**Kick-off: drink can walking robot kit**

We need a build-it-yourself science toy for children from eight: a kit that turns an empty drink can into a small robot that waddles across the floor. Parents and school shops ask for toys that reuse household waste and show how a motor circuit works.

**What it must do**
- Use a standard 330 ml can as its body: 66 mm across, 115 mm high, 57.5 mm over the rim, with a side wall of about 0.1 mm. The child supplies it and can swap it, so it must not be glued, pierced or dented.
- Walk upright on smooth hard floors at 5 m a minute or more, without falling over. It should also walk lying on its back.
- Run for at least 8 hours on one 1.5 V cell of a common household size.
- Stand no taller than 180 mm and weigh no more than 130 g with can and cell.
- Have arms and eyes that the child can pose. They carry nothing.

**Who builds it**
- The child, with one small cross-head screwdriver and no soldering or liquid glue. The child makes the motor's connections and can change them.

**Safety**
- EN IEC 62115 for electric toys. Children will hold the robot stalled, so that must do no harm.

**Business**
- 150,000 kits a year.
- Factory cost of 2.50 euros or less per packed kit, without can and cell.
- We are a toy moulder with small presses. Our moulds may have one side action at most. Bench labour is short, so keep factory assembly to a few quick operations.

---

## What the can, the floor and the cell ask for

I budget 110 g with can and cell, which is 1.08 N. The can weighs only 13 g and its wall dents under a thumb, so it can't carry the drive. A stiff spine beside it carries everything, and the can is clamped to that.

Waddling means lifting the two sides in turn. The robot needs two lifting feet at the back and one dragged toe in front.

| Choice | Option | At the brief's limits | Result |
|---|---|---|---|
| Drive | A motor per side | 17 g more, which takes nearly all the slack under 130 g, and a second gear stage | Loses on cost |
| | Legs on cranks | Pivots and rods for each leg | Loses: more moulds |
| | Two cams on one axle | One motor, one moulding used twice | Chosen |
| Reduction, 48:1 | Spur gears | Three stages of 3.6:1: six gears, two more shafts | Loses |
| | Worm and gear | Two pieces, about 0.37 efficient | Chosen |
| Can | Adhesive pads | No rings, but the can doesn't come off clean | Loses |
| | Bolted half rings | Four of one shape | Chosen |
| Cell | AAA, about 1 Ah | 1 / 0.17 A = 5.9 h | Too short |
| | AA, about 2 Ah | 2 / 0.17 A = 11.8 h | Chosen |

## Two cams, half a turn apart

Each cam is an egg with a base radius of 13.5 mm and a nose 22 mm from the axle, so it lifts its side by 8.5 mm. The cams measure 70 mm over their outer faces, and the robot leans about 7° each way. The toe stands 96 mm ahead of the axle.

**Torque needed.** I estimate that three quarters of the weight, 0.81 N, rests on the cams. The nose's contact lies at most 11.1 mm ahead of the axle or behind it. If one cam takes the whole load, that is 0.81 × 11.1 = 9 N mm. The toe drags with 0.27 × 0.5 = 0.14 N, which adds 0.14 × 22 = 3 N mm. The peak is 12 N mm.

**Torque given.** A 130-size motor with a slow winding stalls at 1.05 N mm. Through the worm this is 1.05 × 48 × 0.37 = 18.6 N mm.

**Speed.** The motor idles at 3,600 rpm and the axle at 75. The mean torque is (2 × 0.41 × 8.5 + 0.14 × 95) / 2π = 3.2 N mm, so the axle walks at 75 × (1 − 3.2 / 18.6) = 62 rpm. At about 95 mm a turn that is 5.9 m a minute, without slip. I expect hopping from about 105 rpm, so a faster winding is no gain. A fresh cell gives 1.6 V and a motor may run 10% fast, which makes 75 × 1.6 / 1.5 × 1.1 = 88 rpm; at 40:1 it would be 106.

## An axle that a child can lay in

The axle is hard-drawn C45 hexagon wire, 2 mm across flats and 68 mm long. Its flats turn gear and cams with no knurl or set screw. With 20 N on a cam's outer edge, 12.25 mm from the middle of the bearing wall, the stress is 245 / 0.83 = 295 MPa; hard-drawn C45 yields above 500.

It runs on its corners in 2.5 mm notches in four walls of the spine. At 75 rpm this needs no separate bearings. The outer notches are open slots. The gear cover closes the inner two and traps the motor with the same four screws.

Pitch radii of 2.42 and 10.08 mm ask for 12.5 mm between centres. I set 12.65, because the nylon gear swells and the robot's weight pushes the axle toward the worm when it lies down.

## Clamping a wall of 0.1 mm

The rings sit at 19 and 87.5 mm above the can's foot. Their bore is 66.6 mm, and low beads reach in to 66 mm, so the wall can give between them. The lugs start 0.3 mm apart. An estimated 5 N closes them, and then they take the rest of the bolt's pull. Hexagon pockets hold the nuts, so no spanner is needed. Two gussets under the can, hollowed to its heel, carry its weight.

## Lying down, and the leads

A long leg at the top reaches 75.0 mm behind the can's axis. The cams' base circle reaches 75.2 mm, so the robot lies level at its lowest step. Swapping the motor's two leads reverses it.

For that, each connection is an eyelet with a 3 mm bore. A battery lead and a motor lead go in bare, and a ribbed cap wedges them by hand. A reversing switch would save the swap, but it would take the wiring away from the child.

The battery leads pass through square holes in the spine, and the motor's leads through a divided window. They are 28 AWG, good for 1 A. A slide switch breaks the negative side.

## Cell behind a captive screw

The case sits on the spine above the motor. Its lid hooks in at the top and is held by one screw with a waisted neck, which stays in the lid as the toy standard asks. The spring presses with 2.9 to 4.6 N over the range of cell lengths.

## Arms and eyes for pennies

Bendy drinking straws make the arms, and their bellows are the elbows. The shoulder fittings share the upper clamp bolts. The eyes are bought and self-adhesive, on coiled 0.8 mm soft wire that bends by hand and wobbles as the robot walks. The height limit leaves 65 mm above the can for eyes and lift together, so the stalks stay short.

## Pieces and processes

At 150,000 a year, moulds and a progressive die pay for themselves.

| Piece | Material | Process and what it asks |
|---|---|---|
| Spine | ABS | Moulded; 1.5 mm plate, drafted walls, no slide |
| Gear cover, cams, short leg, eye plates | ABS | Moulded; drawn one way |
| Half rings, battery lid, terminal caps | Clear ABS | Moulded; no slide |
| Battery case | Clear ABS | Moulded; one slide for the lid's slots |
| Long leg, shoulder fittings, hands | ABS | Moulded; one slide cores socket or spigot |
| Worm | Acetal | Moulded in a split cavity; one pin for the bore |
| Axle gear | PA6 | Moulded; straight teeth draw along the axle |
| Axle | Steel C45 | Sawn, tumbled, nickel plated |
| Contact plates | Steel DC01 | Stamped, nickel plated |
| Cell spring | Spring steel | Coiled, nickel plated |
| Eye wires | Steel C10C | Bent |

Motor, switch, eyelets, straws, eyes and fasteners are bought. One tapping screw, 2.2 × 6.5, serves 14 places.

## Who does what, and in which order

The factory sets the eyelets, presses on gear and worm, solders the leads, lays the battery harness into the case, stakes the switch and starts the captive screw.

The child then:
1. screws the rear half rings and the case to the spine;
2. lays in motor and axle, greases the mesh and closes the cover;
3. pushes on the cams, noses opposed, and pairs the leads;
4. fits the long leg and the eyes;
5. sets in the can, bolts the front rings over it with the shoulder fittings under the upper bolts, and fits short leg, straws, hands and cell.

To change the can or swap the leads behind it, the child takes out the four bolts and lifts off the front rings. The gear takes oil through a 1.5 mm hole.

## Check against the brief

| Target | Verdict |
|---|---|
| Can held, not pierced or glued | Met; denting to be tested |
| 5 m a minute upright | 5.9 calculated at 1.5 V without slip, less once the fuse is in; missed when the cell gives less than about 1.3 V, or 1.4 with the fuse, which is much of its life; the cams must go further each turn; to be tested with the fuse |
| Stays upright | 88 rpm at most by calculation, against the 105 at which I expect hopping; still at risk with a fresh cell on a floor that grips; to be tested |
| Walks on its back | Level by geometry; to be tested |
| 8 hours on one cell | 11.8 estimated from the cell's whole charge; at risk once the fuse is in, as the cams may then stall below about 1.2 V with charge left, unless fuse or cams change as below; to be tested with the fuse |
| 180 mm high | Met with eyes and arms as fitted: about 162 at the highest step; missed with an arm stretched straight up, which passes 180. For the buyer: does the limit count a raised arm? If so, the straws must be shorter than the model has them |
| 130 g | Met by estimate: 110 budgeted, and the pieces may come to about 115 |
| Arms and eyes can be posed | Met |
| No solder or liquid glue for the child | Met |
| One small screwdriver | To be tested: the M2.5 bolts have a cross recess one size larger than the 2.2 mm screws, and need the smaller one if a single driver won't turn both |
| Child makes and changes the connections | Caps go in and out by hand; their grip is to be tested |
| Few, quick factory operations | To be tested: seven solder joints, and an eighth for the fuse, take most of the time |
| EN IEC 62115 | Captive lid screw provided; missed until the battery lead is fused; then to be tested |
| Held stalled | 0.35 A, or 0.37 from a fresh cell, within the switch's 0.5 A and the leads' 1 A; motor heat to be tested |
| One side action per mould | Met |
| Small presses | The spine is the largest piece: 4.7 × 11.7 cm at about 4 kN/cm² asks for 220 kN at most; to be compared with the moulder's presses |
| 2.50 euros | Not costed; needs suppliers' prices before moulds are ordered; served by one motor, one ring shape, wire axle, straws and home assembly |

Trade-offs that I accept, except the lost speed, the weak teeth and the missing fuse, which stay open:
- The gear hood clears the floor by only about 1 mm, upright or lying, so carpet will stop the robot.
- The 48 teeth hold a fresh cell below the hopping speed, and are finer because the hood leaves no room for a larger gear. They cost no torque but some speed: 40:1 would walk 6.9 m a minute. Slip and the fuse draw on the 5.9 that is left.
- There is no slip clutch. A cam forced round by hand can strip a tooth: 20 N at the nose puts 20 × 22 / 10.08 = 44 N on a tooth 2 mm wide. The gear needs a hub that slips first, which isn't in the model yet.
- The cams fit in steps of 60°, so a child can set them wrongly.
- There is no fuse; the slow winding limits the current, but a child who pairs the two battery leads leaves out the motor, shorts the cell and can overheat the leads. Before release the positive lead needs a resettable fuse that carries the stalled 0.35 A and trips below 1 A. Its place in the battery case has to be worked out, as the channel beside the cell is only about 3 mm wide, and so has the torque. Such a fuse can add about 0.9 ohm to the motor's 1.5 / 0.35 = 4.3, and a cell down to 1.2 V then gives 18.6 × 0.8 × 4.3 / 5.2 = 12.3 N mm, hardly more than the peak of 12, and less than the 12.5 that 115 g would ask for. So the fuse needs less resistance, or the cams a larger base circle under the same nose. That lowers lift and torque and adds travel, but the legs must be resized to suit. Whether the cams still lift the robot must be tested with the fuse.

design.py (build123d, millimetres) builds the pieces and their assembly, and ends with product, the parts list, where each made piece names the folder of its shop programs. Its other words: bodies: what moves as one, the first standing still; joins: how the copies of a body hold; joints: a tree, each at 0 in the pose drawn; flexible: thin and springy; rattles: tumbles in a closed room; stops: copies that meet at the end of a range; couples: gears, screws, belts and cables; rolls: how it runs on the floor; springs: their two ends; cables: drawn only; order: each copy with the way it comes from, and how far; show: about six seconds of the product at work; set: formed after fitting; along: threaded on before the wire is fixed; wobbles: wheels off centre; yearly: how many are made in a year; spec: the ratings, loads, sizes and flows of such a product; drives: what moves each axis; tools: tool points with their payload. Part 1 of 2:

FILE: design.py
"""Tin can robot: an empty drink can, clamped to a motorised spine, that waddles on two cams.

Chassis coordinates: z along the can's axis from its base, x toward the battery, y across.
Pieces on the spine use (u, v, w): u across, v up the spine, w rearward from the plate's front face.
"""
import math

from build123d import *


# Moulding
DRAFT = 1  # bosses and pegs
WALL_DRAFT = 0.6  # tall thin walls
WALL = 1.3
PLAY = 0.2  # between mouldings that slip together
CAP_GRIP, CAM_GRIP, GEAR_GRIP, WORM_GRIP, STRAW_GRIP = 0.04, 0.1, 0.1, 0.02, 0.2
GRIP_RIB_R = 0.3  # caps and cams grip by such ribs only, so that a child can push them on and pull them off
LEAD_IN, ROOT_R, EDGE_R = 0.3, 0.4, 0.6

# Fasteners: tapping screws 2.2 x 6.5, clamp bolts M2.5 x 12
SCREW_D, SCREW_L, SCREW_HEAD_D, SCREW_HEAD_H = 2.2, 6.5, 4.2, 1.8
PILOT_D, SCREW_HOLE_D, HEAD_ROOM_D, BOSS_D = 1.75, 2.4, 4.6, 4.8
BOLT_D, BOLT_L, BOLT_HEAD_D, BOLT_HEAD_H, BOLT_HOLE_D = 2.5, 12, 5, 2.1, 2.7
NUT_AF, NUT_H = 5, 2
LID_SCREW_L, LID_SCREW_NECK_D, LID_SCREW_NECK_L = 10, 1.5, 5.5  # the battery lid's screw is waisted, and captive as EN IEC 62115 asks

# Standard 330 ml drink can
CAN_D, CAN_H, CAN_WALL = 66, 115, 0.2
CAN_RIM_D, CAN_RIM_H, CAN_SHOULDER_Z, CAN_HEEL_Z, CAN_LID_Z = 57.5, 2.5, 101, 7, 111
CAN_FOOT_D, CAN_DOME_H = 47.3, 10.2
CAN_HEEL, CAN_NECK, CAN_NECK_R = [(26, 2.8), (30.8, 4.4)], (29, 107.2), 15  # radius and height of the cone that it is seated on, and of its hollow neck
TAB_L, TAB_W, TAB_T, TAB_NOSE, TAB_LIFT, TAB_TURN = 26, 14, 0.9, 6, 26, 30

# Half rings; the bore clears the largest can, and low beads in it bear on the 66 mm of the usual one
RING_Z = (19, 87.5)
RING_BORE_D, RING_BEAD_R, RING_BEAD_ANGLES = 66.6, 1.5, (12, 36)
RING_H, RING_BAND, RING_RIB_H, RING_RIB_R, RING_TAPER = 9.4, 1.4, 4, 36.5, 6
RING_GAP = 0.3  # as the beads first touch the can; its wall springs in under them, some 5 N shuts the gap, and the lugs take the rest of the bolt's pull
LUG_Y, LUG_R, LUG_T, LUG_POCKET = 40, 4.2, 3, 1  # the six-sided pocket holds a nut, or centres a bolt's head or a shoulder fitting
LUG_PIN_Y, LUG_PIN_D, LUG_PIN_L = 35.5, 1.8, 1.5  # each half has a pin at one end and its hole at the other
RING_PEG_Y, RING_PEG_D, RING_PEG_L = 8.2, 2.4, 2.5
RING_SLOT_Y = 23

# Spine
SPINE_X, PLATE = 40, 1.5
SPINE_FOOT, SPINE_TOP, SPINE_HALF, NECK_HALF = -1.5, 115, 14.5, 12.3
BOX_HALF, BOX_TOP, BOX_DEPTH = 23.5, 21.2, 18.5
BOX_WINDOW = (8.5, 20.5, 6.5, 15)
BOX_WALL = (2, 3.2, 2)  # lower edge, half the crest that carries the axle, and how far that stands past the axle's middle
WELL_U, WELL_WALL = 5.3, (0.2, 5, 0)  # the walls either side of the gear
LIP_L, TONGUE_L, TONGUE_HALF, GUSSET_U = 3.5, 12.5, 8.5, 5.5
GUSSET = [(9.5, 0), (5, -7), (4.2, 1 - TONGUE_L)]  # its upper edge; the can stands on its tip, 2 mm clear of the floor at the worst step
SOCKET_H = 3.2  # ring sockets, leg peg and eye bosses
TOP_V, EYE_U, EYE_EAR_R = 110.3, 17, 4.7
TERMINAL_U, TERMINAL_V, TERMINAL_EAR_R, TERMINAL_BOSS_D, TERMINAL_BOSS_H = 16.5, 54.5, 5.6, 8.6, 4.1
LEAD_HOLE_U, LEAD_HOLE_V, LEAD_HOLE = 9.7, 57.8, 3.4
MOTOR_WINDOW_HALF, MOTOR_WINDOW_V = 6.5, (41, 46)
SPINE_RIB_HALF, SPINE_RIB_TOP, SPINE_RIB_STEP = 6.3, 84, 60

# Motor, standard 130 size, 38 long over its shaft
MOTOR_D, MOTOR_FLATS, MOTOR_L, MOTOR_CAP_L = 20.1, 15.1, 25, 5
MOTOR_BOSS_D, MOTOR_BOSS_H, MOTOR_TAIL_D, MOTOR_TAIL_H = 6.1, 1.6, 10, 2.3
SHAFT_D, SHAFT_L, SHAFT_TAIL_L, MOTOR_TAG_U = 2, 9.4, 3.6, 3.7
# The slow winding turns the cams at 75 rpm, and at 88 at most with a fresh cell; from some 105 rpm the robot hops, and topples on a floor that grips.
MOTOR_RPM, MOTOR_TORQUE, MOTOR_STALL = 3600, 0.0004, 0.00105  # at 1.5 V: idle, and N m at 0.17 A and at 0.35 A
MOTOR_W = PLATE + MOTOR_FLATS / 2

# Worm stage, 48 : 1; with a multiple of 8 teeth, one of them points at the worm when the cams stand at 45 degrees
MODULE, TEETH, PRESSURE_ANGLE, BACKLASH, MESH_EFFICIENCY = 0.42, 48, 20, 0.1, 0.37  # the backlash comes off both the gear's teeth and the worm's thread
WORM_D, WORM_L, WORM_BORE_L, WORM_V = 5.68, 10, 7, 18
GEAR_T, GEAR_HUB_D, GEAR_HUB_L = 2, 5, 8.6  # the hub's end float leaves room for its gate's stub
MESH_ROOM = 0.15  # on the centre distance: the nylon swells, and lying down the robot's weight puts the axle on the floor of its notches
MESH_FLOAT = 0.05  # the cover's notches lie this much deeper, so that they never pinch the axle
WORM_LEAD = math.pi * MODULE
AXLE_V = 11
AXLE_W = MOTOR_W + (WORM_D - 2 * MODULE + TEETH * MODULE) / 2 + MESH_ROOM

# Axle and cams; on the hexagon the cams sit half a turn apart, and can be reset in steps of 60 degrees for other gaits
AXLE_AF, AXLE_NOTCH_D = 2, 2.5  # hard-drawn hexagon wire, h9, which runs on its corners
CAM_SPAN, CAM_FLOOR, CAM_VENT_D, CAM_PLAY, CAM_RIB_L = 70, 1, 1.2, 0.06, 1.1  # the axle's end stops on the floor of the cam's socket
AXLE_L = CAM_SPAN - 2 * CAM_FLOOR
CAM_R, CAM_NOSE_R, CAM_THROW, CAM_RIM, CAM_DISH, CAM_HUB_D, CAM_HUB_L = 13.5, 10.5, 11.5, 4.5, 1, 5.4, 6.5
CAM_ANGLE = 45  # the left cam's nose, forward from straight down

# Gear cover
COVER_SCREWS = [(15.3, 35), (11.2, 2.4)]
EAR_D, EAR_TOP_W = 7.2, 11
EAR_SEAT_W = EAR_TOP_W - SCREW_HEAD_H
COVER_PEG_W = EAR_SEAT_W - PLATE
HOOD_HALF, HOOD_CLEAR, HOOD_EAVE_W, STRAP_TOP_V = 6.3, 0.5, 26.5, 38
OIL_HOLE_D = 1.5

# Battery case, for one IEC LR6 (AA) cell
CASE_V, CASE_HALF, CASE_WALL, CASE_RIM_W = (49.6, 115.2), 13, 1.2, 14.3
CASE_RECESS_HALF, CASE_RECESS, CASE_RECESS_WALL = 5.5, 0.9, 1  # in its lower wall, for the tail of the motor's shaft
CASE_SCREWS, CASE_PEG_H = [(-9.2, 69), (9.2, 108.5)], 1.5
CRADLE_V, CRADLE_W, GUIDE_V, GUIDE_W = (68, 83, 98), 7, (74, 104), 11
LID_SCREW, LID_TAB_U, LID_TAB_W, LID_SLIDE = (-10, 62.3), 9, 4, 1.3
CELL_D, CELL_L, CELL_MOST_L, CELL_NUB_D, CELL_NUB_H, CELL_ROOM_D, CELL_W = 14.3, 50.3, 50.5, 5.1, 1.2, 15, 10.8
CONTACT_V, CONTACT_T, CONTACT_HALF, CONTACT_TAG_L, CONTACT_TAG_H = (58.5, 113.7), 0.4, 4.5, 3.5, 2.4
DIMPLE_D, DIMPLE_H, CONTACT_CORNER, CONTACT_HOLE_D = 3, 0.5, 0.3, 1.1
CONTACT_BARB, CONTACT_LIP, CONTACT_DOVETAIL = 0.4, 1.1, 0.8
SPRING_D, SPRING_WIRE, SPRING_COILS, SPRING_FREE = 4.8, 0.45, 4, 7  # 2.9 to 4.6 N on cells of 49.2 to 50.5
SWITCH_V, SWITCH_W, SWITCH_PITCH, SWITCH_HOLE_D = 54.4, 12.6, 15, 2
STAKE_PIN_D, STAKE_HEAD_D, STAKE_HEAD_H = 1.9, 3, 0.6
SWITCH_BODY, SWITCH_EAR_T, SWITCH_LEVER, SWITCH_TRAVEL = (10.6, 5.7, 5), 0.5, (3, 3, 5), 3  # SS12F15
FLOOR_W = PLATE + CASE_WALL
CELL_V = CONTACT_V[0] + CONTACT_T + DIMPLE_H  # where its positive end bears
CONTACT_TAG_W = CASE_RIM_W - CASE_WALL - PLAY - CONTACT_TAG_H / 2
CONTACT_HOLE = (CONTACT_HALF + CONTACT_TAG_L - 1.3, CONTACT_TAG_W - CELL_W)
SPRING_L = CONTACT_V[1] - CONTACT_T - CELL_V - CELL_L

# Terminals; the eyelets are tubular rivets DIN 7340, 4 x 0.5 x 8
EYELET_D, EYELET_T, EYELET_FLANGE_D, EYELET_ROLL_D = 4, 0.5, 6, 5.6
EYELET_L = TERMINAL_BOSS_H + PLATE
CAP_D, CAP_H, CAP_STEM_L, CAP_FLUTES = 7.5, 3.6, 5.5, 10
CAP_FOOT_H, CAP_WIRE_GAP, CAP_TAPER, CAP_RIB_L = 0.5, 0.2, 1.5, 3  # room for the bare ends under the head and beside the stem
LEAD_D = 1
LEAD_W, LEAD_END_V = -TERMINAL_BOSS_H - LEAD_D / 2, TERMINAL_V - EYELET_FLANGE_D / 2  # where the leads reach the eyelets

# Legs
SHORT_LEG_L, SHORT_LEG_HALF, SHORT_LEG_BACK, SHORT_LEG_FRONT, TOE_R = 23.3, 4.2, 5.3, 4.2, 1.7
SHORT_LEG_SHELF, SHORT_LEG_SOCKET = BOSS_D / 2 + 0.3, 2  # the shelf reaches under the ring's rib, and keeps a loose leg from swinging round
LONG_LEG_L, LONG_LEG_HALF, LONG_LEG_RISE, LONG_LEG_TAB, BUTTON_D, BUTTON_L = 38.2, 5, 9.5, 1.8, 7.6, 3.6
BUTTON_NECK_D, BUTTON_NECK_L = 2.8, 3
LONG_LEG_KEY_HALF, LONG_LEG_KEY_H = 4, 2  # thickens the leg's neck and keys it into the spine's top edge

# Arms
STRAW_D, STRAW_WALL, BELLOWS_D, FOREARM_L = 6.1, 0.2, 6.8, 37
SPIGOT_L, SPIGOT_CORE_D, SPIGOT_BARB = 8, 3.2, 0.07
SHOULDER_R, SHOULDER_T, SHOULDER_L = 3.5, 3, 6.4
HAND_D, HAND_T, JAW, WRIST_L = 19, 4.5, 8, 15
# side, droop at the shoulder, plain length, bellows as (folds, degrees bent, toward), pitch of the folds, twist of the hand
ARMS = {"Left": (-1, 14, 36, [(8, 70, 24), (25, 25, -38), (9, 55, 42)], 1.5, 225),
        "Right": (1, 15, 20, [(21, 150, -11), (14, 9, 23), (7, 48, -152)], 1.2, 55)}

# Eyes
EYE_PLATE_D, EYE_D, EYE_H, EYE_BACK_T, PUPIL_D, PUPIL_OFF = 26.5, 22.5, 4, 0.5, 14.2, 3
EYE_BOSS_D, EYE_BOSS_H, EYE_RIM_H, WIRE_SLOT = 6.6, 5.6, 1.1, 1.6
WIRE_D, LOOP_R, LOOP_ANGLE, COIL_R, WIRE_BEND_R = 0.8, 1.65, 290, 3.3, 3.3
# side, centre of the eye, its gaze (turn from straight ahead, lift), where wire and pupil lie on its face
EYES = {"Left": (-1, (18.5, -26, 141.5), (54, 10), 0, 20),
        "Right": (1, (-3.5, 12, 136.5), (49, 9), -40, 135)}
# the coil's axis as three control points, its starting angle, its quarter turns, and those of them that are wound
COILS = {"Left": ([(40, -21, 114.5), (44, -20, 128), (37, -19.5, 137.5)], 125, 14, range(1, 15)),
         "Right": ([(28.5, 21.5, 111.5), (37, 28.5, 130.5), (8.5, 14.5, 134.5)], 100, 16, range(3, 16))}

UP = (Align.CENTER, Align.CENTER, Align.MIN)
DOWN = (Align.CENTER, Align.CENTER, Align.MAX)
CUT = Mode.SUBTRACT


def tan(degrees):
    return math.tan(math.radians(degrees))


def pair(*spots):
    """Each spot on both sides of the middle."""
    return [(side * u, v) for u, v in spots for side in (-1, 1)]


def post(spots, d, root, tip, mode=Mode.ADD, draft=DRAFT):
    """Round bosses or cored holes along z, of diameter d at the root and narrower at the tip."""
    length = abs(tip - root)
    with Locations(*[Location((u, v, root), (0 if tip > root else 180, 0, 0)) for u, v in spots]):
        if draft:
            Cone(d / 2, d / 2 - length * tan(draft), length, align=UP, mode=mode)
        else:
            Cylinder(d / 2, length, align=UP, mode=mode)


def bore(spots, d, start, end):
    """Holes formed by plain core pins."""
    post(spots, d, start, end, CUT, 0)


def pilot(spots, mouth, floor):
    """Blind holes for tapping screws, each with a lead-in."""
    post(spots, PILOT_D + 0.05, mouth, floor, CUT, WALL_DRAFT)
    post(spots, SCREW_HOLE_D, mouth, mouth + math.copysign(0.4, floor - mouth), CUT, 45)


def circle_of(radius, count, start):
    """Evenly spaced spots about the z axis."""
    return [(spot.position.X, spot.position.Y) for spot in PolarLocations(radius, count, start).local_locations]


def grip_ribs(radius, count, root, tip):
    """Round ribs along z, each of which runs out in a long point as its lead-in."""
    spots = circle_of(radius, count, 30)
    post(spots, 2 * GRIP_RIB_R, root, tip, draft=0)
    post(spots, 2 * GRIP_RIB_R, tip, tip + math.copysign(1.2, tip - root), draft=12)


def rise(sketch, root, tip, mode=Mode.ADD, draft=WALL_DRAFT):
    """A sketch drawn out along z from root to tip, with draft."""
    for face in sketch.faces():
        solid = Solid.extrude_taper(face if face.normal_at().Z > 0 else -face, (0, 0, abs(tip - root)), draft)
        add(Pos(0, 0, root) * (solid if tip > root else solid.mirror(Plane.XY)), mode=mode)


def slab(u0, u1, v0, v1, root, tip, mode=Mode.ADD, draft=WALL_DRAFT):
    """A rectangular wall or pocket along z, with draft."""
    with BuildSketch() as plan:
        with Locations(((u0 + u1) / 2, (v0 + v1) / 2)):
            Rectangle(abs(u1 - u0), abs(v1 - v0))
    rise(plan.sketch, root, tip, mode, draft)


def fin(u, thick, profile):
    """A drafted wall at u whose side view is the profile (v, w); its root is at the first point's w."""
    root = profile[0][1]
    tip = max((w for _, w in profile), key=lambda w: abs(w - root))
    with BuildPart() as wall:
        with BuildSketch(Plane.YZ.offset(u)):
            Polygon(*profile, align=None)
        extrude(amount=thick, both=True)
        slab(u - thick / 2, u + thick / 2, min(profile)[0] - 2, max(profile)[0] + 2, root, tip, Mode.INTERSECT)
    return wall.part


def wire_seat(spots, root, tip):
    """A slotted rim that takes an eye wire's loop and stops it turning; the slot points to +y."""
    post(spots, EYE_BOSS_D, root, tip)
    bore(spots, HEAD_ROOM_D, root, tip)
    for u, v in spots:
        slab(u - WIRE_SLOT / 2, u + WIRE_SLOT / 2, v, v + EYE_BOSS_D / 2 + 0.2, root, tip, CUT, 0)


def axle_notch(w, flare=0.0):
    """The plain bearing that spine and cover share; with flare it runs out rearward as a slot."""
    r = AXLE_NOTCH_D / 2
    with BuildPart() as notch:
        with BuildSketch(Plane.YZ):
            with Locations((AXLE_V, w)):
                Circle(r)
                if flare:
                    Polygon((-r, 0), (r, 0), (r + 3 * tan(flare), 3), (-r - 3 * tan(flare), 3), align=None)
        extrude(amount=CAM_SPAN / 2, both=True)
    return notch.part


def hexagon(across, root, tip, mode=Mode.ADD):
    """A six-sided bar or hole along z, with a corner on x."""
    with BuildSketch(Plane.XY.offset(root), mode=Mode.PRIVATE) as section:
        RegularPolygon(across / 2, 6, major_radius=False)
    extrude(section.sketch, tip - root, mode=mode)


def well_profile(low, crest, past, gap=0.0):
    """Side view of a gearbox wall, which peaks at the axle."""
    peak = AXLE_W + past + gap / 2
    return [(low - gap, PLATE), (low + 0.2 - gap, 14 + gap), (AXLE_V - crest - gap / 2, peak),
            (AXLE_V + crest + gap / 2, peak), (BOX_TOP - 0.2 + gap, BOX_DEPTH + gap), (BOX_TOP + gap, PLATE)]


def can_seat():
    """The two gussets on the spine's tongue, whose tips are hollowed to the cone of the can's heel."""
    (r0, v0), (r1, v1) = CAN_HEEL
    rim = CAN_D / 2, v0 + (v1 - v0) * (CAN_D / 2 - r0) / (r1 - r0)
    root = SPINE_FOOT + PLATE / 2
    with BuildPart() as seat:
        for side in (-1, 1):
            add(fin(side * GUSSET_U, WALL, [*GUSSET, (root, GUSSET[-1][1]), (root, 0)]))
        with BuildSketch(Plane.XY.offset(-SPINE_X)):
            Polygon((r0, v0), rim, (rim[0], CAN_HEEL_Z), (r0, CAN_HEEL_Z), align=None)
        revolve(axis=Axis((0, 0, -SPINE_X), (0, 1, 0)), mode=CUT)
    return seat.part


def spine_foot():
    """The curved lip along the spine's lower edge, with the tongue that reaches under the can."""
    with BuildPart() as foot:
        with BuildSketch(Plane.YZ):
            with BuildLine():
                top = SPINE_FOOT + PLATE
                Polyline((top + 2.5, 0), (SPINE_FOOT, 0), (SPINE_FOOT + 0.15, -TONGUE_L), (top - 0.2, -TONGUE_L), (top, -2.6))
                ThreePointArc((top, -2.6), (top + 0.75, -0.8), (top + 2.5, 0))
            make_face()
        extrude(amount=BOX_HALF, both=True)
        with BuildSketch(Plane.XZ) as plan:
            half = [(BOX_HALF, 0), (BOX_HALF - 0.1, -LIP_L), (TONGUE_HALF + 0.5, -LIP_L), (TONGUE_HALF, -TONGUE_L)]
            Polygon(*half, *[(-u, w) for u, w in reversed(half)], align=None)
            fillet([p for p in plan.vertices() if abs(p.X) < NECK_HALF], 4)
        extrude(amount=10, both=True, mode=Mode.INTERSECT)
    return foot.part


def spine_rib():
    """The stiffening rib on the can's side: an arch that rises from the motor's window, and is lower in its upper part."""
    height, foot = 4.5, MOTOR_WINDOW_V[1]
    with BuildPart() as rib:
        for inset, root, tip, mode in ((0, 0, -height, Mode.ADD), (WALL - height * tan(WALL_DRAFT), -height, 0, CUT)):
            with BuildSketch(mode=Mode.PRIVATE) as arch:
                with Locations((0, foot)):
                    RectangleRounded(2 * (SPINE_RIB_HALF - inset), 2 * (SPINE_RIB_TOP - foot - inset), 4.5 - inset)
            rise(arch.sketch, root, tip, mode)
        slab(-BOX_HALF, BOX_HALF, foot, SPINE_TOP, 0, -height, Mode.INTERSECT)
        slab(-SPINE_RIB_HALF - 1, SPINE_RIB_HALF + 1, SPINE_RIB_STEP, SPINE_RIB_TOP + 1, -5, -2.8, CUT, 20)
    return rib.part


def make_spine():
    pocket = MOTOR_D / 2 + PLAY
    motor_end = BOX_TOP + MOTOR_L + PLAY
    terminals, eyes = pair((TERMINAL_U, TERMINAL_V)), pair((EYE_U, TOP_V))
    ear_u, ear_v = COVER_SCREWS[0]
    with BuildPart() as spine:
        with BuildSketch():
            half = [(BOX_HALF, SPINE_FOOT), (BOX_HALF, BOX_TOP), (NECK_HALF, BOX_TOP), (NECK_HALF, ear_v - 4.2), (ear_u, ear_v - 4.2),
                    (ear_u + 1, ear_v), (TERMINAL_U + 2.5, TERMINAL_V), (SPINE_HALF, TERMINAL_V), (SPINE_HALF, TOP_V), (EYE_U, TOP_V), (EYE_U, SPINE_TOP),
                    (LONG_LEG_KEY_HALF + PLAY, SPINE_TOP), (LONG_LEG_KEY_HALF + PLAY, SPINE_TOP - LONG_LEG_KEY_H)]
            Polygon(*half, *[(-u, v) for u, v in reversed(half)], align=None)
            for spots, radius in ((pair((ear_u, ear_v)), 4.2), (terminals, TERMINAL_EAR_R), (eyes, EYE_EAR_R)):
                with Locations(*spots):
                    Circle(radius)
        extrude(amount=PLATE)

        # Battery side: gearbox walls, motor pocket, pegs for cover and case
        for side in (-1, 1):
            add(fin(side * (BOX_HALF - PLATE / 2), PLATE, well_profile(*BOX_WALL)))
            add(fin(side * WELL_U, PLATE, well_profile(*WELL_WALL)))
            slab(side * WELL_U, side * (BOX_HALF - PLATE / 2), BOX_TOP - PLATE, BOX_TOP, PLATE, BOX_DEPTH)
            slab(side * pocket, side * (pocket + WALL), BOX_TOP - PLATE / 2, motor_end + WALL, PLATE, MOTOR_W - 0.1)
        slab(-pocket - WALL / 2, pocket + WALL / 2, motor_end, motor_end + WALL, PLATE, MOTOR_W - 0.1)
        with Locations((0, motor_end, MOTOR_W)):
            Cylinder(MOTOR_TAIL_D / 2 + PLAY, 4, rotation=(90, 0, 0), mode=CUT)
        add(axle_notch(AXLE_W, 4), mode=CUT)
        post(pair(*COVER_SCREWS), BOSS_D, PLATE, COVER_PEG_W)
        pilot(pair(*COVER_SCREWS), COVER_PEG_W, PLATE + 0.5)
        post(CASE_SCREWS, BOSS_D, PLATE, PLATE + CASE_PEG_H)
        post(eyes, EYE_BOSS_D + 2 * CASE_PEG_H * tan(DRAFT), PLATE, PLATE + CASE_PEG_H)
        wire_seat(eyes, PLATE + CASE_PEG_H, PLATE + CASE_PEG_H + EYE_RIM_H)

        # Can side: foot, stiffening rib, sockets and bosses
        add(spine_foot())
        add(can_seat())
        add(spine_rib())
        slab(-MOTOR_WINDOW_HALF, MOTOR_WINDOW_HALF, MOTOR_WINDOW_V[0] - WALL, MOTOR_WINDOW_V[0], 0, -1.5)
        slab(-WALL / 2, WALL / 2, MOTOR_WINDOW_V[0] - WALL, MOTOR_WINDOW_V[1] + WALL, 0, -4.5)
        sockets = pair(*[(RING_PEG_Y, v) for v in RING_Z])
        post(sockets, BOSS_D + 0.2, 0, -SOCKET_H)
        post(sockets, RING_PEG_D + PLAY, -SOCKET_H, 0, CUT)
        post([(0, TOP_V), *CASE_SCREWS], BOSS_D, 0, -SOCKET_H)
        post(eyes, EYE_BOSS_D + 2 * SOCKET_H * tan(DRAFT), 0, -SOCKET_H)
        wire_seat(eyes, -SOCKET_H, -SOCKET_H - EYE_RIM_H)
        post(terminals, TERMINAL_BOSS_D, 0, -TERMINAL_BOSS_H)

        # Holes and windows
        bore([(0, TOP_V), *CASE_SCREWS, *eyes], PILOT_D, -SOCKET_H, PLATE + CASE_PEG_H)
        bore([(0, v) for v in RING_Z], SCREW_HOLE_D, 0, PLATE)
        bore(terminals, EYELET_D + PLAY / 2, 0, PLATE)
        post(terminals, EYELET_D + 1.5 * PLAY, -TERMINAL_BOSS_H, 0, CUT)
        post(terminals, EYELET_D + 1.5 * PLAY + 2 * LEAD_IN, -TERMINAL_BOSS_H, 0.5 - TERMINAL_BOSS_H, CUT, 45)
        for side in (-1, 1):
            slab(side * BOX_WINDOW[0], side * BOX_WINDOW[1], *BOX_WINDOW[2:], PLATE, 0, CUT, 0)
            slab(side * WALL / 2, side * MOTOR_WINDOW_HALF, *MOTOR_WINDOW_V, PLATE, 0, CUT, 0)
        with Locations(*pair((LEAD_HOLE_U, LEAD_HOLE_V))):
            Box(LEAD_HOLE, LEAD_HOLE, PLATE, align=UP, mode=CUT)
    return spine.part


def hood(inset):
    """The hood over the gear: its outside, or with inset the room in it."""
    reach = (TEETH / 2 + 1) * MODULE + HOOD_CLEAR + WALL - inset
    with BuildPart() as solid:
        with BuildSketch(Plane.YZ):
            with BuildLine():
                eaves = [(AXLE_V + side * reach, HOOD_EAVE_W - inset / 4) for side in (-1, 1)]
                Polyline(eaves[0], (AXLE_V - reach - 0.3, PLATE), (AXLE_V + reach + 0.3, PLATE), eaves[1])
                ThreePointArc(eaves[0], (AXLE_V, AXLE_W + reach + 0.2), eaves[1])
            make_face()
        extrude(amount=HOOD_HALF, both=True)
        slab(inset - HOOD_HALF, HOOD_HALF - inset, AXLE_V - 2 * reach, AXLE_V + 2 * reach, PLATE, AXLE_W + 2 * reach, Mode.INTERSECT)
    return solid.part


def motor_saddle(inset, v0, v1):
    """The strap over the motor: its outside, or with inset the room in it."""
    radius = MOTOR_D / 2 + PLAY + WALL - inset
    with BuildPart() as solid:
        with BuildSketch(Plane.XZ.offset(-v0)):
            with Locations((0, MOTOR_W)):
                Circle(radius)
                Rectangle(2 * radius, MOTOR_FLATS + 2 * (WALL - inset), mode=Mode.INTERSECT)
                Rectangle(2 * radius, MOTOR_FLATS / 2 + WALL, align=(Align.CENTER, Align.MAX))
            Rectangle(2 * MOTOR_D, 2 * PLATE, mode=CUT)
        extrude(amount=v0 - v1)
        slab(-MOTOR_D, MOTOR_D, v0, v1, PLATE, MOTOR_D, Mode.INTERSECT)
    return solid.part


def cover_outside():
    """The gear cover as a solid that stands on the spine's plate."""
    (upper_u, upper_v), (lower_u, lower_v) = COVER_SCREWS
    with BuildPart() as solid:
        add(hood(0))
        add(motor_saddle(0, BOX_TOP + PLAY, STRAP_TOP_V))
        with BuildSketch(mode=Mode.PRIVATE) as bars:
            with Locations((0, upper_v)):
                SlotCenterToCenter(2 * upper_u, EAR_D)
            with Locations((0, lower_v)):
                SlotCenterToCenter(2 * lower_u, EAR_D + 0.4)
        rise(bars.sketch, PLATE, EAR_TOP_W)
        post(pair(*COVER_SCREWS), HEAD_ROOM_D, EAR_TOP_W, EAR_SEAT_W, CUT)
    return solid.part


def make_gear_cover():
    pocket = MOTOR_D / 2 + 2 * PLAY + WALL
    with BuildPart() as cover:
        add(cover_outside())
        add(hood(WALL), mode=CUT)
        add(motor_saddle(WALL, BOX_TOP - 1, STRAP_TOP_V + 2), mode=CUT)
        slab(-pocket, pocket, BOX_TOP - 1, STRAP_TOP_V + 2, PLATE, MOTOR_W, CUT)  # clears the motor pocket's walls
        add(fin(0, 2 * HOOD_HALF + PLAY, well_profile(*WELL_WALL, PLAY)), mode=CUT)  # clears the walls of the gear well
        add(axle_notch(AXLE_W + MESH_FLOAT), mode=CUT)
        post(pair(*COVER_SCREWS), BOSS_D + PLAY, PLATE, COVER_PEG_W, CUT)
        bore(pair(*COVER_SCREWS), SCREW_HOLE_D, COVER_PEG_W, EAR_SEAT_W)
        bore([(0, AXLE_V)], OIL_HOLE_D, AXLE_W, 2 * AXLE_W)
        slab(-BOX_HALF, BOX_HALF, -5, STRAP_TOP_V + 5, PLATE, PLATE + 0.1, CUT, 0)  # the ears seat on the pegs
    return cover.part


def case_room():
    """The inside of the battery case, before its ribs and bosses."""
    with BuildPart() as room:
        slab(CASE_WALL - CASE_HALF, CASE_HALF - CASE_WALL, CASE_V[0] + CASE_WALL, CASE_V[1] - CASE_WALL, CASE_RIM_W, FLOOR_W)
        fillet(room.edges().group_by(Axis.Z)[0] + room.edges().group_by(Axis.Z)[1], ROOT_R)
    return room.part


def case_recess():
    """The set-back in the case's lower wall, down which the motor's shaft passes."""
    with BuildPart() as recess:
        slab(-CASE_RECESS_HALF, CASE_RECESS_HALF, CASE_V[0] - 1, CASE_V[0] + CASE_RECESS, PLATE, CASE_RIM_W)
    return recess.part


def lid_slots():
    """The two slots in the case's top wall that the lid hooks into."""
    with BuildPart() as slots:
        with Locations(*[(u, v, CASE_RIM_W - CASE_WALL / 2) for u, v in pair((LID_TAB_U, CASE_V[1]))]):
            Box(LID_TAB_W + 2 * PLAY, 2 * CASE_WALL + 0.2, CASE_WALL + PLAY)
    return slots.part


def battery_case(head_d, head_h):
    """The case, with heads of that size on the pins that go through the switch's ears."""
    inside = CASE_HALF - CASE_WALL / 2
    with BuildPart() as cradles:
        for v in CRADLE_V:
            slab(-inside, inside, v - 0.55, v + 0.55, FLOOR_W, CRADLE_W)
        with Locations((0, CRADLE_V[1], CELL_W)):
            Cylinder(CELL_D / 2 + 0.1, CELL_L, rotation=(90, 0, 0), mode=CUT)
    with BuildPart() as case:
        slab(-CASE_HALF, CASE_HALF, *CASE_V, CASE_RIM_W, PLATE)
        add(case_room(), mode=CUT)
        slab(-CASE_HALF, CASE_HALF, CASE_V[1] - CASE_WALL, CASE_V[1], CASE_RIM_W, CASE_RIM_W + CASE_WALL, draft=0)
        add(lid_slots(), mode=CUT)
        recess, behind = CASE_V[0] + CASE_RECESS, CASE_RECESS_HALF + CASE_RECESS_WALL
        slab(-behind, behind, CASE_V[0] + CASE_WALL / 2, recess + CASE_RECESS_WALL, FLOOR_W, CASE_RIM_W)
        add(case_recess(), mode=CUT)
        add(cradles.part)
        for side in (-1, 1):
            slab(side * CELL_ROOM_D / 2, side * (CELL_ROOM_D / 2 + 1.1), *GUIDE_V, FLOOR_W, GUIDE_W)

        # Each contact plate stands in a dovetailed channel, whose back takes the spring's force and the cell's knocks
        for back, way in zip(CONTACT_V, (1, -1)):
            face, heel, edge = back + way * CONTACT_T, back - way * CONTACT_LIP, CONTACT_HALF + 0.05
            nose, opening = face + way * CONTACT_LIP, edge - CONTACT_DOVETAIL
            half = [(edge + CONTACT_LIP, heel), (edge + CONTACT_LIP, nose), (opening, nose), (opening, face + way * CONTACT_DOVETAIL), (edge, face), (edge, back)]
            with BuildSketch(mode=Mode.PRIVATE) as channel:
                Polygon(*[*half, *[(-u, v) for u, v in reversed(half)]][::way], align=None)
            rise(channel.sketch, FLOOR_W, CONTACT_TAG_W - CONTACT_TAG_H / 2 - 0.1)

        # Posts for the switch, the lid's screw boss, and cups over the spine's pegs
        ears = pair((SWITCH_PITCH / 2, SWITCH_V))
        post(ears, 3.3, FLOOR_W, SWITCH_W - SWITCH_EAR_T, draft=WALL_DRAFT)
        post(ears, STAKE_PIN_D, SWITCH_W - SWITCH_EAR_T, SWITCH_W, draft=0)
        post(ears, head_d, SWITCH_W, SWITCH_W + head_h, draft=0)
        for u, v in ears:
            slab(u - 0.55, u + 0.55, CASE_V[0] + CASE_WALL / 2, v, FLOOR_W, SWITCH_W - 2)
        post([LID_SCREW], BOSS_D + 0.3, FLOOR_W, CASE_RIM_W, draft=WALL_DRAFT)
        neck_end = CASE_RIM_W + CASE_WALL - LID_SCREW_NECK_L  # above it the undone thread lies free, behind the lid
        post([LID_SCREW], SCREW_HOLE_D + PLAY, CASE_RIM_W, neck_end + 0.3, CUT)
        pilot([LID_SCREW], neck_end + 0.3, FLOOR_W + 1)
        post(CASE_SCREWS, 6.6, FLOOR_W, FLOOR_W + CASE_PEG_H)
        post(CASE_SCREWS, HEAD_ROOM_D, CRADLE_W + 1, FLOOR_W + CASE_PEG_H, CUT, WALL_DRAFT)
        post(CASE_SCREWS, BOSS_D + PLAY, PLATE, PLATE + CASE_PEG_H, CUT)
        bore(CASE_SCREWS, SCREW_HOLE_D, PLATE, GUIDE_W)
        bore([(0, RING_Z[1])], HEAD_ROOM_D + 0.4, PLATE, FLOOR_W)  # room for the upper ring's screw
        bore([(0, TOP_V)], SCREW_HOLE_D, PLATE, FLOOR_W)  # and for the tip of the long leg's
        with Locations(*[(u, v, PLATE) for u, v in pair((LEAD_HOLE_U, LEAD_HOLE_V))]):
            Box(LEAD_HOLE, LEAD_HOLE, CASE_WALL, align=UP, mode=CUT)
    return case.part


def make_battery_case():
    return battery_case(STAKE_HEAD_D, STAKE_HEAD_H)


def lid_hump(inset):
    """The lid's hump over the cell: its outside, or with inset the room in it."""
    radius = CELL_ROOM_D / 2 + CASE_WALL - inset
    slope = 1
    v0, v1 = CELL_V - 1.4 + inset, CELL_V + CELL_MOST_L + LID_SLIDE + PLAY + slope + CASE_WALL - inset
    with BuildPart() as hump:
        with BuildSketch(Plane.XY.offset(CELL_W)):
            Polygon((0, v0), (radius, v0 + slope), (radius, v1 - slope), (0, v1), align=None)
        revolve(axis=Axis((0, 0, CELL_W), (0, 1, 0)))
        split(bisect_by=Plane.XY.offset(CASE_RIM_W))
    return hump.part


def make_battery_lid():
    end = CASE_V[1] - CASE_WALL - 0.1
    with BuildPart() as lid:
        slab(-CASE_HALF, CASE_HALF, CASE_V[0], end, CASE_RIM_W, CASE_RIM_W + CASE_WALL, draft=DRAFT)
        fillet(lid.edges().group_by(Axis.Z)[-1].sort_by(Axis.Y)[:-1], EDGE_R)
        add(lid_hump(0))
        add(lid_hump(CASE_WALL), mode=CUT)
        for side in (-1, 1):  # locating lips and hooks
            edge = CASE_HALF - CASE_WALL - PLAY
            slab(side * (edge - 1), side * edge, CRADLE_V[0], GUIDE_V[1], CASE_RIM_W, CASE_RIM_W - CASE_WALL, draft=DRAFT)
            slab(side * LID_TAB_U - LID_TAB_W / 2, side * LID_TAB_U + LID_TAB_W / 2, end - 2.5, CASE_V[1], CASE_RIM_W, CASE_RIM_W - CASE_WALL, draft=DRAFT)
        bore([LID_SCREW], PILOT_D, CASE_RIM_W, CASE_RIM_W + CASE_WALL)  # the screw's thread is driven through once, and its neck then stays in it
        post([LID_SCREW], SCREW_HOLE_D, CASE_RIM_W + CASE_WALL, CASE_RIM_W + CASE_WALL - 0.4, CUT, 45)
        half = (SWITCH_LEVER[0] + SWITCH_TRAVEL + 1) / 2
        slab(-half, half, SWITCH_V - SWITCH_LEVER[1] / 2 - 0.4, SWITCH_V + SWITCH_LEVER[1] / 2 + 1.5, CASE_RIM_W, CASE_RIM_W + CASE_WALL, CUT, 0)
    return lid.part


def contact_outline():
    """The flat of a contact plate about the cell's axis, with a barb on each edge and its solder tag at the side."""
    low, high = FLOOR_W - CELL_W, CASE_RIM_W - 0.1 - CELL_W
    tag, under, over = CONTACT_HALF + CONTACT_TAG_L, CONTACT_HOLE[1] - CONTACT_TAG_H / 2, CONTACT_HOLE[1] + CONTACT_TAG_H / 2
    barb = [(CONTACT_HALF, low), (CONTACT_HALF, low + 2), (CONTACT_HALF + CONTACT_BARB, low + 4), (CONTACT_HALF, low + 4.5)]
    return [*barb, (CONTACT_HALF, under), (tag, under), (tag, over), (CONTACT_HALF, over), (CONTACT_HALF, high), (-CONTACT_HALF, high), *[(-x, y) for x, y in reversed(barb)]]


def make_contact_plate():
    with BuildPart() as plate:
        with BuildSketch() as flat:
            Polygon(*contact_outline(), align=None)
            fillet(flat.vertices(), CONTACT_CORNER)
            with Locations(CONTACT_HOLE):
                Circle(CONTACT_HOLE_D / 2, mode=CUT)
        extrude(amount=CONTACT_T)
        post([(0, 0)], DIMPLE_D + 2 * DIMPLE_H, CONTACT_T, CONTACT_T + DIMPLE_H, draft=45)
        post([(0, 0)], DIMPLE_D + 2 * DIMPLE_H, 0, DIMPLE_H, CUT, 45)
    return plate.part


def make_cell_spring():
    with BuildPart() as spring:
        Cylinder(SPRING_D / 2, SPRING_L, align=UP)
        Cylinder(SPRING_D / 2 - SPRING_WIRE, SPRING_L, align=UP, mode=CUT)
    return spring.part


def make_cell():
    with BuildPart() as cell:
        Cylinder(CELL_D / 2, CELL_L - CELL_NUB_H, align=UP)
        chamfer(cell.edges().filter_by(GeomType.CIRCLE), 0.4)
        Cylinder(CELL_NUB_D / 2, CELL_L, align=UP)
    return cell.part


def make_switch_body():
    """Slide switch with two ears; z = 0 is the face of its frame."""
    with BuildPart() as body:
        with BuildSketch():
            RectangleRounded(SWITCH_PITCH + 4.5, SWITCH_BODY[1], 1)
            with Locations(*pair((SWITCH_PITCH / 2, 0))):
                Circle(SWITCH_HOLE_D / 2, mode=CUT)
        extrude(amount=-SWITCH_EAR_T)
        Box(*SWITCH_BODY, align=DOWN)
        Box(SWITCH_LEVER[0] + SWITCH_TRAVEL, SWITCH_LEVER[1] + 0.1, 2, align=DOWN, mode=CUT)
        with Locations((0, 0, -SWITCH_BODY[2])):
            with GridLocations(SWITCH_TRAVEL, 0, 3, 1):
                Box(0.5, 1.4, 3.4, align=DOWN)
    return body.part


def make_switch_lever():
    with BuildPart() as lever:
        with Locations((0, 0, -1.95)):
            Box(*SWITCH_LEVER[:2], SWITCH_LEVER[2] + 1.95, align=UP)
        chamfer(lever.edges().group_by(Axis.Z)[-1], LEAD_IN)
    return lever.part


def motor_section():
    with BuildSketch() as section:
        Circle(MOTOR_D / 2)
        Rectangle(MOTOR_FLATS, MOTOR_D, mode=Mode.INTERSECT)
    return section.sketch


def make_motor():
    """The steel can; its front is z = 0 and its flats face x."""
    with BuildPart() as motor:
        extrude(motor_section(), MOTOR_CAP_L - MOTOR_L)
        fillet(motor.faces().sort_by(Axis.Z)[-1].edges(), 0.9)
        Cylinder(MOTOR_BOSS_D / 2, MOTOR_BOSS_H, align=UP)
        with Locations(*[(0, side * MOTOR_D / 2, -3) for side in (-1, 1)]):
            Box(3, 1.4, 1.6, mode=CUT)  # lanced stops for the magnets
        with Locations(*[(side * MOTOR_FLATS / 2, 0, MOTOR_CAP_L - MOTOR_L + 1.5) for side in (-1, 1)]):
            Box(1, 3, 1.4, mode=CUT)  # and for the end cap
        Cylinder(SHAFT_D / 2 + 0.02, 2 * MOTOR_L, mode=CUT)
    return motor.part


def make_motor_end_cap():
    with BuildPart() as cap:
        extrude(Pos(0, 0, -MOTOR_L) * motor_section(), MOTOR_CAP_L)
        fillet(cap.faces().sort_by(Axis.Z)[0].edges(), 1.6)
        with Locations((0, 0, -MOTOR_L)):
            Cylinder(MOTOR_TAIL_D / 2, MOTOR_TAIL_H, align=DOWN)
        with Locations(*[(-MOTOR_FLATS / 2, side * MOTOR_TAG_U, MOTOR_CAP_L / 2 - MOTOR_L) for side in (-1, 1)]):
            Box(3, 1.6, 0.4)  # solder tags
        Cylinder(SHAFT_D / 2 + 0.02, 3 * MOTOR_L, mode=CUT)
    return cap.part


def make_motor_shaft():
    with BuildPart() as shaft:
        with Locations((0, 0, SHAFT_L)):
            Cylinder(SHAFT_D / 2, SHAFT_L + MOTOR_L + SHAFT_TAIL_L, align=DOWN)
        chamfer(shaft.edges().filter_by(GeomType.CIRCLE), 0.2)
    return shaft.part


def make_worm():
    """One start, right-handed; z = 0 is the end toward the motor."""
    pitch_r = WORM_D / 2 - MODULE
    root_r, outside_r = pitch_r - 1.25 * MODULE, WORM_D / 2 + 0.1
    first = (WORM_V - AXLE_V) % WORM_LEAD - 2 * WORM_LEAD
    half = lambda r: WORM_LEAD / 4 + BACKLASH / 2 + (r - pitch_r) * tan(PRESSURE_ANGLE)
    with BuildPart() as groove:
        with BuildLine() as path:
            Helix(WORM_LEAD, WORM_LEAD, pitch_r)
        with BuildSketch(Plane.XZ):
            Polygon((root_r, -half(root_r)), (outside_r, -half(outside_r)), (outside_r, half(outside_r)), (root_r, half(root_r)), align=None)
        sweep(path=path.line, is_frenet=True)
    with BuildPart() as worm:
        Cylinder(WORM_D / 2, WORM_L, align=UP, rotation=(0, 0, 45))
        for turn in range(math.ceil(WORM_L / WORM_LEAD) + 2):
            add(Pos(0, 0, first + turn * WORM_LEAD) * groove.part, mode=CUT)
        bore([(0, 0)], SHAFT_D - WORM_GRIP, 0, WORM_BORE_L)
        post([(0, 0)], SHAFT_D + 0.4, 0, LEAD_IN, CUT, 45)
    return worm.part


def make_axle_gear():
    pitch_r = TEETH * MODULE / 2
    base_r, root_r, tip_r = pitch_r * math.cos(math.radians(PRESSURE_ANGLE)), pitch_r - 1.25 * MODULE, pitch_r + MODULE
    involute = lambda r: math.sqrt((r / base_r) ** 2 - 1) - math.acos(base_r / r)
    half = lambda r: (WORM_LEAD / 2 - BACKLASH) / 2 / pitch_r + involute(pitch_r) - involute(max(r, base_r))
    polar = lambda r, angle: (r * math.cos(angle), r * math.sin(angle))
    with BuildPart() as gear:
        with BuildSketch(Plane.XY.offset(-GEAR_T / 2)):
            with BuildLine():
                step = 2 * math.pi / TEETH
                for middle in (k * step for k in range(TEETH)):
                    for side in (-1, 1):
                        ThreePointArc(*[polar(r, middle + side * half(r)) for r in (root_r, pitch_r, tip_r)])
                    Line(polar(tip_r, middle - half(tip_r)), polar(tip_r, middle + half(tip_r)))
                    Line(polar(root_r, middle + half(root_r)), polar(root_r, middle + step - half(root_r)))
            make_face()
        extrude(amount=GEAR_T)
        for side in (-1, 1):
            post([(0, 0)], GEAR_HUB_D, side * GEAR_T / 2, side * GEAR_HUB_L / 2)
        fillet([edge for edge in gear.edges().filter_by(GeomType.CIRCLE) if edge.is_closed and math.isclose(edge.radius, GEAR_HUB_D / 2)], 2 * ROOT_R)
        hexagon(AXLE_AF - GEAR_GRIP, -GEAR_HUB_L / 2, GEAR_HUB_L / 2, CUT)
        post([(0, 0)], AXLE_NOTCH_D + LEAD_IN, -GEAR_HUB_L / 2, 0.6 - GEAR_HUB_L / 2, CUT, 45)
    return gear.part


def make_axle():
    with BuildPart() as axle:
        hexagon(AXLE_AF, -AXLE_L / 2, AXLE_L / 2)
        chamfer(axle.edges().filter_by(Axis.Z, reverse=True), 0.15)  # as the ends come from the tumbler
    return axle.part


def cam_outline(inset):
    big, small = CAM_R - inset, CAM_NOSE_R - inset
    sin = (big - small) / CAM_THROW
    cos = math.sqrt(1 - sin * sin)
    with BuildSketch() as egg:
        with BuildLine():
            heel = ThreePointArc((big * sin, big * cos), (-big, 0), (big * sin, -big * cos))
            nose = ThreePointArc((CAM_THROW + small * sin, small * cos), (CAM_THROW + small, 0), (CAM_THROW + small * sin, -small * cos))
            Line(heel @ 0, nose @ 0)
            Line(heel @ 1, nose @ 1)
        make_face()
    return egg.sketch


def make_cam():
    """z = 0 is the outer side; the nose points to +x."""
    with BuildPart() as cam:
        rise(cam_outline(0), CAM_RIM, 0)
        fillet(cam.faces().sort_by(Axis.Z)[0].edges(), 0.4)
        rise(cam_outline(PLATE), 0, CAM_DISH, CUT, 5)
        rise(cam_outline(PLATE), CAM_RIM, CAM_DISH + PLATE, CUT, DRAFT)
        post([(0, 0)], CAM_HUB_D, CAM_DISH, 0)
        post([(0, 0)], CAM_HUB_D, CAM_DISH + PLATE, CAM_HUB_L)
        fillet([edge for z in (CAM_DISH, CAM_DISH + PLATE) for edge in cam.edges().filter_by_position(Axis.Z, z - 0.01, z + 0.01)], ROOT_R)
        hexagon(AXLE_AF + CAM_PLAY, CAM_FLOOR, CAM_HUB_L, CUT)
        grip_ribs((AXLE_AF - CAM_GRIP) / 2 + GRIP_RIB_R, 6, CAM_FLOOR, CAM_FLOOR + CAM_RIB_L)
        bore([(0, 0)], CAM_VENT_D, 0, CAM_FLOOR)
        post([(0, 0)], AXLE_NOTCH_D + 2 * LEAD_IN, CAM_HUB_L, CAM_HUB_L - 0.7, CUT, 45)
    return cam.part


def ring_groove():
    """What is cored out of the half ring's rib, from the can's side."""
    inner, outer, half = CAN_D / 2 - 1, RING_RIB_R - 1.2, RING_RIB_H / 2 - 1.2
    with BuildPart() as limits:
        for side in (-1, 1):
            slab(side * 3.5, side * 31, -RING_H, RING_H, 0, RING_RIB_R)
    with BuildPart() as groove:
        with BuildSketch():
            flare = (outer - inner) * tan(RING_TAPER)
            Polygon((inner, -half - flare), (outer, -half), (outer, half), (inner, half + flare), align=None)
        revolve(axis=Axis.Y)
        add(limits.part, mode=Mode.INTERSECT)
    return groove.part


def ring_beads():
    """The low beads along the bore, which alone touch the can."""
    with BuildPart() as beads:
        with BuildSketch(Plane.XZ):
            for angle in RING_BEAD_ANGLES:
                with PolarLocations(CAN_D / 2 + RING_BEAD_R, 2, 90 - angle, 2 * angle, endpoint=True):
                    Circle(RING_BEAD_R)
            Circle(RING_BORE_D / 2 + 0.2, mode=Mode.INTERSECT)
        extrude(amount=RING_H / 2 - 0.3, both=True)
    return beads.part

def make_half_ring():
    """The can's axis is y; the screw boss points to +z."""
    inner, outer, seat = RING_BORE_D / 2, RING_BORE_D / 2 + RING_BAND, SPINE_X - SOCKET_H
    face, back = RING_GAP / 2, RING_GAP / 2 + LUG_T
    with BuildPart() as ring:
        with BuildSketch():
            half = [(inner, RING_H / 2), (outer, RING_H / 2 - RING_BAND * tan(RING_TAPER)),
                    (outer, RING_RIB_H / 2 + (RING_RIB_R - outer) * tan(RING_TAPER)), (RING_RIB_R, RING_RIB_H / 2)]
            Polygon(*[(r, -h) for r, h in half], *reversed(half), align=None)
        revolve(axis=Axis.Y)
        split(bisect_by=Plane.XY.offset(face))
        add(ring_beads())
        with BuildSketch(mode=Mode.PRIVATE) as lugs:
            with Locations(*pair((LUG_Y, 0))):
                Circle(LUG_R)
            with Locations(*pair(((LUG_Y + inner + 0.3) / 2, 0))):
                Rectangle(LUG_Y - inner - 0.3, 2 * LUG_R)
        rise(lugs.sketch, face, back, draft=DRAFT)
        with BuildSketch(mode=Mode.PRIVATE) as pockets:
            with Locations(*pair((LUG_Y, 0))):
                RegularPolygon((NUT_AF + PLAY) / 2, 6, major_radius=False, rotation=30)
        rise(pockets.sketch, back, back - LUG_POCKET, CUT, DRAFT)
        bore(pair((LUG_Y, 0)), BOLT_HOLE_D, face, back)
        for mouth, way in ((face, 1), (back - LUG_POCKET, -1)):
            post(pair((LUG_Y, 0)), BOLT_HOLE_D + 2 * LEAD_IN, mouth, mouth + way * 0.4, CUT, 45)
        post([(LUG_PIN_Y, 0)], LUG_PIN_D, face, face - LUG_PIN_L, draft=5)
        post([(-LUG_PIN_Y, 0)], LUG_PIN_D + PLAY, face, face + LUG_PIN_L + PLAY, CUT, 5)
        post([(0, 0)], BOSS_D + 0.2, inner + 0.5, SPINE_X)
        post(pair((RING_PEG_Y, 0)), BOSS_D - 0.4, inner, seat)
        post(pair((RING_PEG_Y, 0)), RING_PEG_D, seat, seat + RING_PEG_L, draft=2)
        for u, _ in pair((RING_PEG_Y, 0)):
            slab(u - 0.6, u + 0.6, -RING_H / 2 + 0.6, RING_H / 2 - 0.6, inner - 0.3, inner + 2.2, draft=2)
        pilot([(0, 0)], SPINE_X, inner + 1)
        add(ring_groove(), mode=CUT)
        for u, _ in pair((RING_SLOT_Y, 0)):
            slab(u - 1.6, u + 1.6, -0.8, 0.8, 22, inner, CUT)
    return ring.part


def make_short_leg():
    """z = 0 bears on the ring's boss, +z is forward, and the toe points to -y."""
    shelf, toe = -SHORT_LEG_SHELF, TOE_R - SHORT_LEG_L
    with BuildPart() as leg:
        with BuildSketch(mode=Mode.PRIVATE) as head:
            Circle(SHORT_LEG_HALF)
            Rectangle(2 * SHORT_LEG_HALF, 0.7 - shelf, align=(Align.CENTER, Align.MAX))
            split(bisect_by=Plane.XZ.offset(0.7 - shelf), keep=Keep.BOTTOM)
        rise(head.sketch, -SHORT_LEG_SOCKET, SHORT_LEG_FRONT, draft=DRAFT)
        fillet(leg.faces().sort_by(Axis.Z)[-1].edges(), ROOT_R)
        slab(-SHORT_LEG_HALF - 0.4, SHORT_LEG_HALF + 0.4, shelf - 1.6, shelf, -SHORT_LEG_BACK, SHORT_LEG_FRONT + 0.4)
        fillet(leg.edges().group_by(Axis.Z)[-1].filter_by(Axis.Y), EDGE_R)
        with BuildSketch(Plane.XY.offset(-SHORT_LEG_BACK)):
            Polygon((-SHORT_LEG_HALF, shelf - 1), (-1.5, toe), (1.5, toe), (SHORT_LEG_HALF, shelf - 1), align=None)
        extrude(amount=PLATE)
        add(fin(0, WALL, [(shelf - 1, PLATE - SHORT_LEG_BACK), (toe + 0.5, PLATE - SHORT_LEG_BACK), (shelf - 1.2, SHORT_LEG_FRONT)]))
        with Locations((0, toe, -SHORT_LEG_BACK)):
            Sphere(TOE_R)
        post([(0, 0)], BOSS_D + 0.4, -SHORT_LEG_SOCKET, 0, CUT)
        post([(0, 0)], HEAD_ROOM_D, SHORT_LEG_FRONT, PLATE, CUT)
        bore([(0, 0)], SCREW_HOLE_D, 0, PLATE)
    return leg.part


LONG_LEG_DECK = CASE_V[1] + 0.1 - TOP_V  # underside of the leg, above its screw


def long_leg_socket(reach):
    """The socket over the spine's peg with its screw hole, drawn out rearward to x = reach."""
    with BuildPart() as socket:
        Cylinder((BOSS_D + 0.1) / 2, reach, align=UP, rotation=(0, 90, 0))
        Cylinder(SCREW_HOLE_D / 2, LONG_LEG_TAB + 0.5, align=DOWN, rotation=(0, 90, 0))
    return socket.part


def make_long_leg():
    """The origin bears on the spine's peg; the leg points to +x."""
    top, end = LONG_LEG_DECK + PLATE, LONG_LEG_L - BUTTON_L
    post_x = SOCKET_H + 0.5
    with BuildPart() as tab:
        with BuildSketch(Plane.YZ):
            Circle(4)
            Polygon((-4, 0), (4, 0), (4.1, top), (-4.1, top), align=None)
        extrude(amount=4, both=True)
        slab(-LONG_LEG_TAB - 0.1, 1, -6, 6, top, -5, Mode.INTERSECT)
    with BuildPart() as leg:
        with BuildSketch(Plane.XY.offset(LONG_LEG_DECK)):
            half = [(0, 4.1), (post_x, LONG_LEG_HALF), (post_x + PLATE, LONG_LEG_HALF), (end + 1, 1.6)]
            Polygon(*[(x, -y) for x, y in half], *reversed(half), align=None)
        extrude(amount=PLATE)
        fillet(leg.edges().group_by(Axis.Z)[0].sort_by(SortBy.LENGTH)[-2:], EDGE_R)
        add(tab.part)
        slab(0, SOCKET_H + PLATE - PLAY, -LONG_LEG_KEY_HALF, LONG_LEG_KEY_HALF, LONG_LEG_DECK, LONG_LEG_DECK - LONG_LEG_KEY_H, draft=DRAFT)
        slab(post_x, post_x + PLATE, -LONG_LEG_HALF, LONG_LEG_HALF, top, top + LONG_LEG_RISE)
        add(Rot(0, 0, -90) * fin(0, WALL, [(post_x + 0.7, top), (end + 1, top), (end + 1, top + 0.8), (post_x + 0.7, top + LONG_LEG_RISE)]))
        with BuildSketch(Plane.XY.offset(top)):
            with BuildLine():
                Polyline((LONG_LEG_L, 0), (end - BUTTON_NECK_L, 0), (end - BUTTON_NECK_L + 1, BUTTON_NECK_D / 2), (end, BUTTON_NECK_D / 2),
                         (end + 0.2, BUTTON_D / 2), (end + 0.8, BUTTON_D / 2))
                TangentArc((LONG_LEG_L, 0), (end + 0.8, BUTTON_D / 2), tangent=(0, 1))
            make_face()
        revolve(axis=Axis((0, 0, top), (1, 0, 0)))
        add(long_leg_socket(2), mode=CUT)
    return leg.part


def straw_spigot(start, shoulder):
    """A collar along x from start to shoulder, then the barbed spigot that is pushed into a straw."""
    r, end = (STRAW_D - 2 * STRAW_WALL + STRAW_GRIP) / 2, shoulder + SPIGOT_L
    with BuildPart() as spigot:
        with BuildSketch():
            Polygon((start, 0), (end, 0), (end, r - 0.5), (end - 1.5, r + SPIGOT_BARB), (end - 1.6, r), (shoulder, r),
                    (shoulder, STRAW_D / 2), (start + 1.5, STRAW_D / 2), (start + 0.05, 1.3), align=None)
        revolve(axis=Axis.X)
    return spigot.part


def spigot_core(start, shoulder, past=0.0):
    """The pin that cores a spigot out."""
    with BuildPart() as pin:
        with Locations(Plane.YZ.offset(shoulder + SPIGOT_L)):
            length = shoulder + SPIGOT_L - start - 2.2
            Cone(SPIGOT_CORE_D / 2 - length * tan(DRAFT), SPIGOT_CORE_D / 2, length, align=DOWN)
            if past:
                Cylinder(SPIGOT_CORE_D / 2, past, align=UP)
    return pin.part


SHOULDER_SPIGOT = (LUG_R - 0.8, SHOULDER_L)
HAND_SPIGOT = (HAND_D / 2 - 1, WRIST_L)


def make_shoulder_fitting():
    with BuildPart() as fitting:
        with BuildSketch():
            Circle(SHOULDER_R)
            Polygon((0, -2.6), (LUG_R + 1, -2.6), (LUG_R + 1, 2.6), (0, 2.6), align=None)
        extrude(amount=SHOULDER_T / 2, both=True)
        add(straw_spigot(*SHOULDER_SPIGOT))
        for side in (-1, 1):  # spot faces for the lug and the bolt's head
            post([(0, 0)], 2 * LUG_R + 0.6, side * STRAW_D / 2, side * SHOULDER_T / 2, CUT, 2)
        post([(0, 0)], NUT_AF, -SHOULDER_T / 2, -SHOULDER_T / 2 - LUG_POCKET, draft=5)  # turns in the lug's pocket
        bore([(0, 0)], BOLT_HOLE_D, -SHOULDER_T, SHOULDER_T)
        post([(0, 0)], BOLT_HOLE_D + 2 * LEAD_IN, SHOULDER_T / 2, SHOULDER_T / 2 - 0.4, CUT, 45)
        add(spigot_core(*SHOULDER_SPIGOT), mode=CUT)
    return fitting.part


def hand_outline(inset):
    with BuildSketch() as claw:
        Circle(HAND_D / 2 - inset)
        with Locations((-HAND_D / 2, 0)):
            SlotCenterToCenter(HAND_D, JAW + 2 * inset, mode=CUT)
        fillet(claw.vertices().group_by(Axis.X)[0], 0.5)
    return claw.sketch


def hand_recess():
    with BuildPart() as recess:
        rise(hand_outline(1.2), HAND_T / 2, WALL - HAND_T / 2, draft=DRAFT)
    return recess.part


def make_hand():
    """The stem points to +x and the jaw opens to -x."""
    with BuildPart() as hand:
        for side in (-1, 1):
            rise(hand_outline(0), 0, side * HAND_T / 2, draft=DRAFT)
        fillet(hand.edges().group_by(Axis.Z)[0] + hand.edges().group_by(Axis.Z)[-1], LEAD_IN)
        add(straw_spigot(*HAND_SPIGOT))
        add(hand_recess(), mode=CUT)
        add(spigot_core(*HAND_SPIGOT), mode=CUT)
    return hand.part
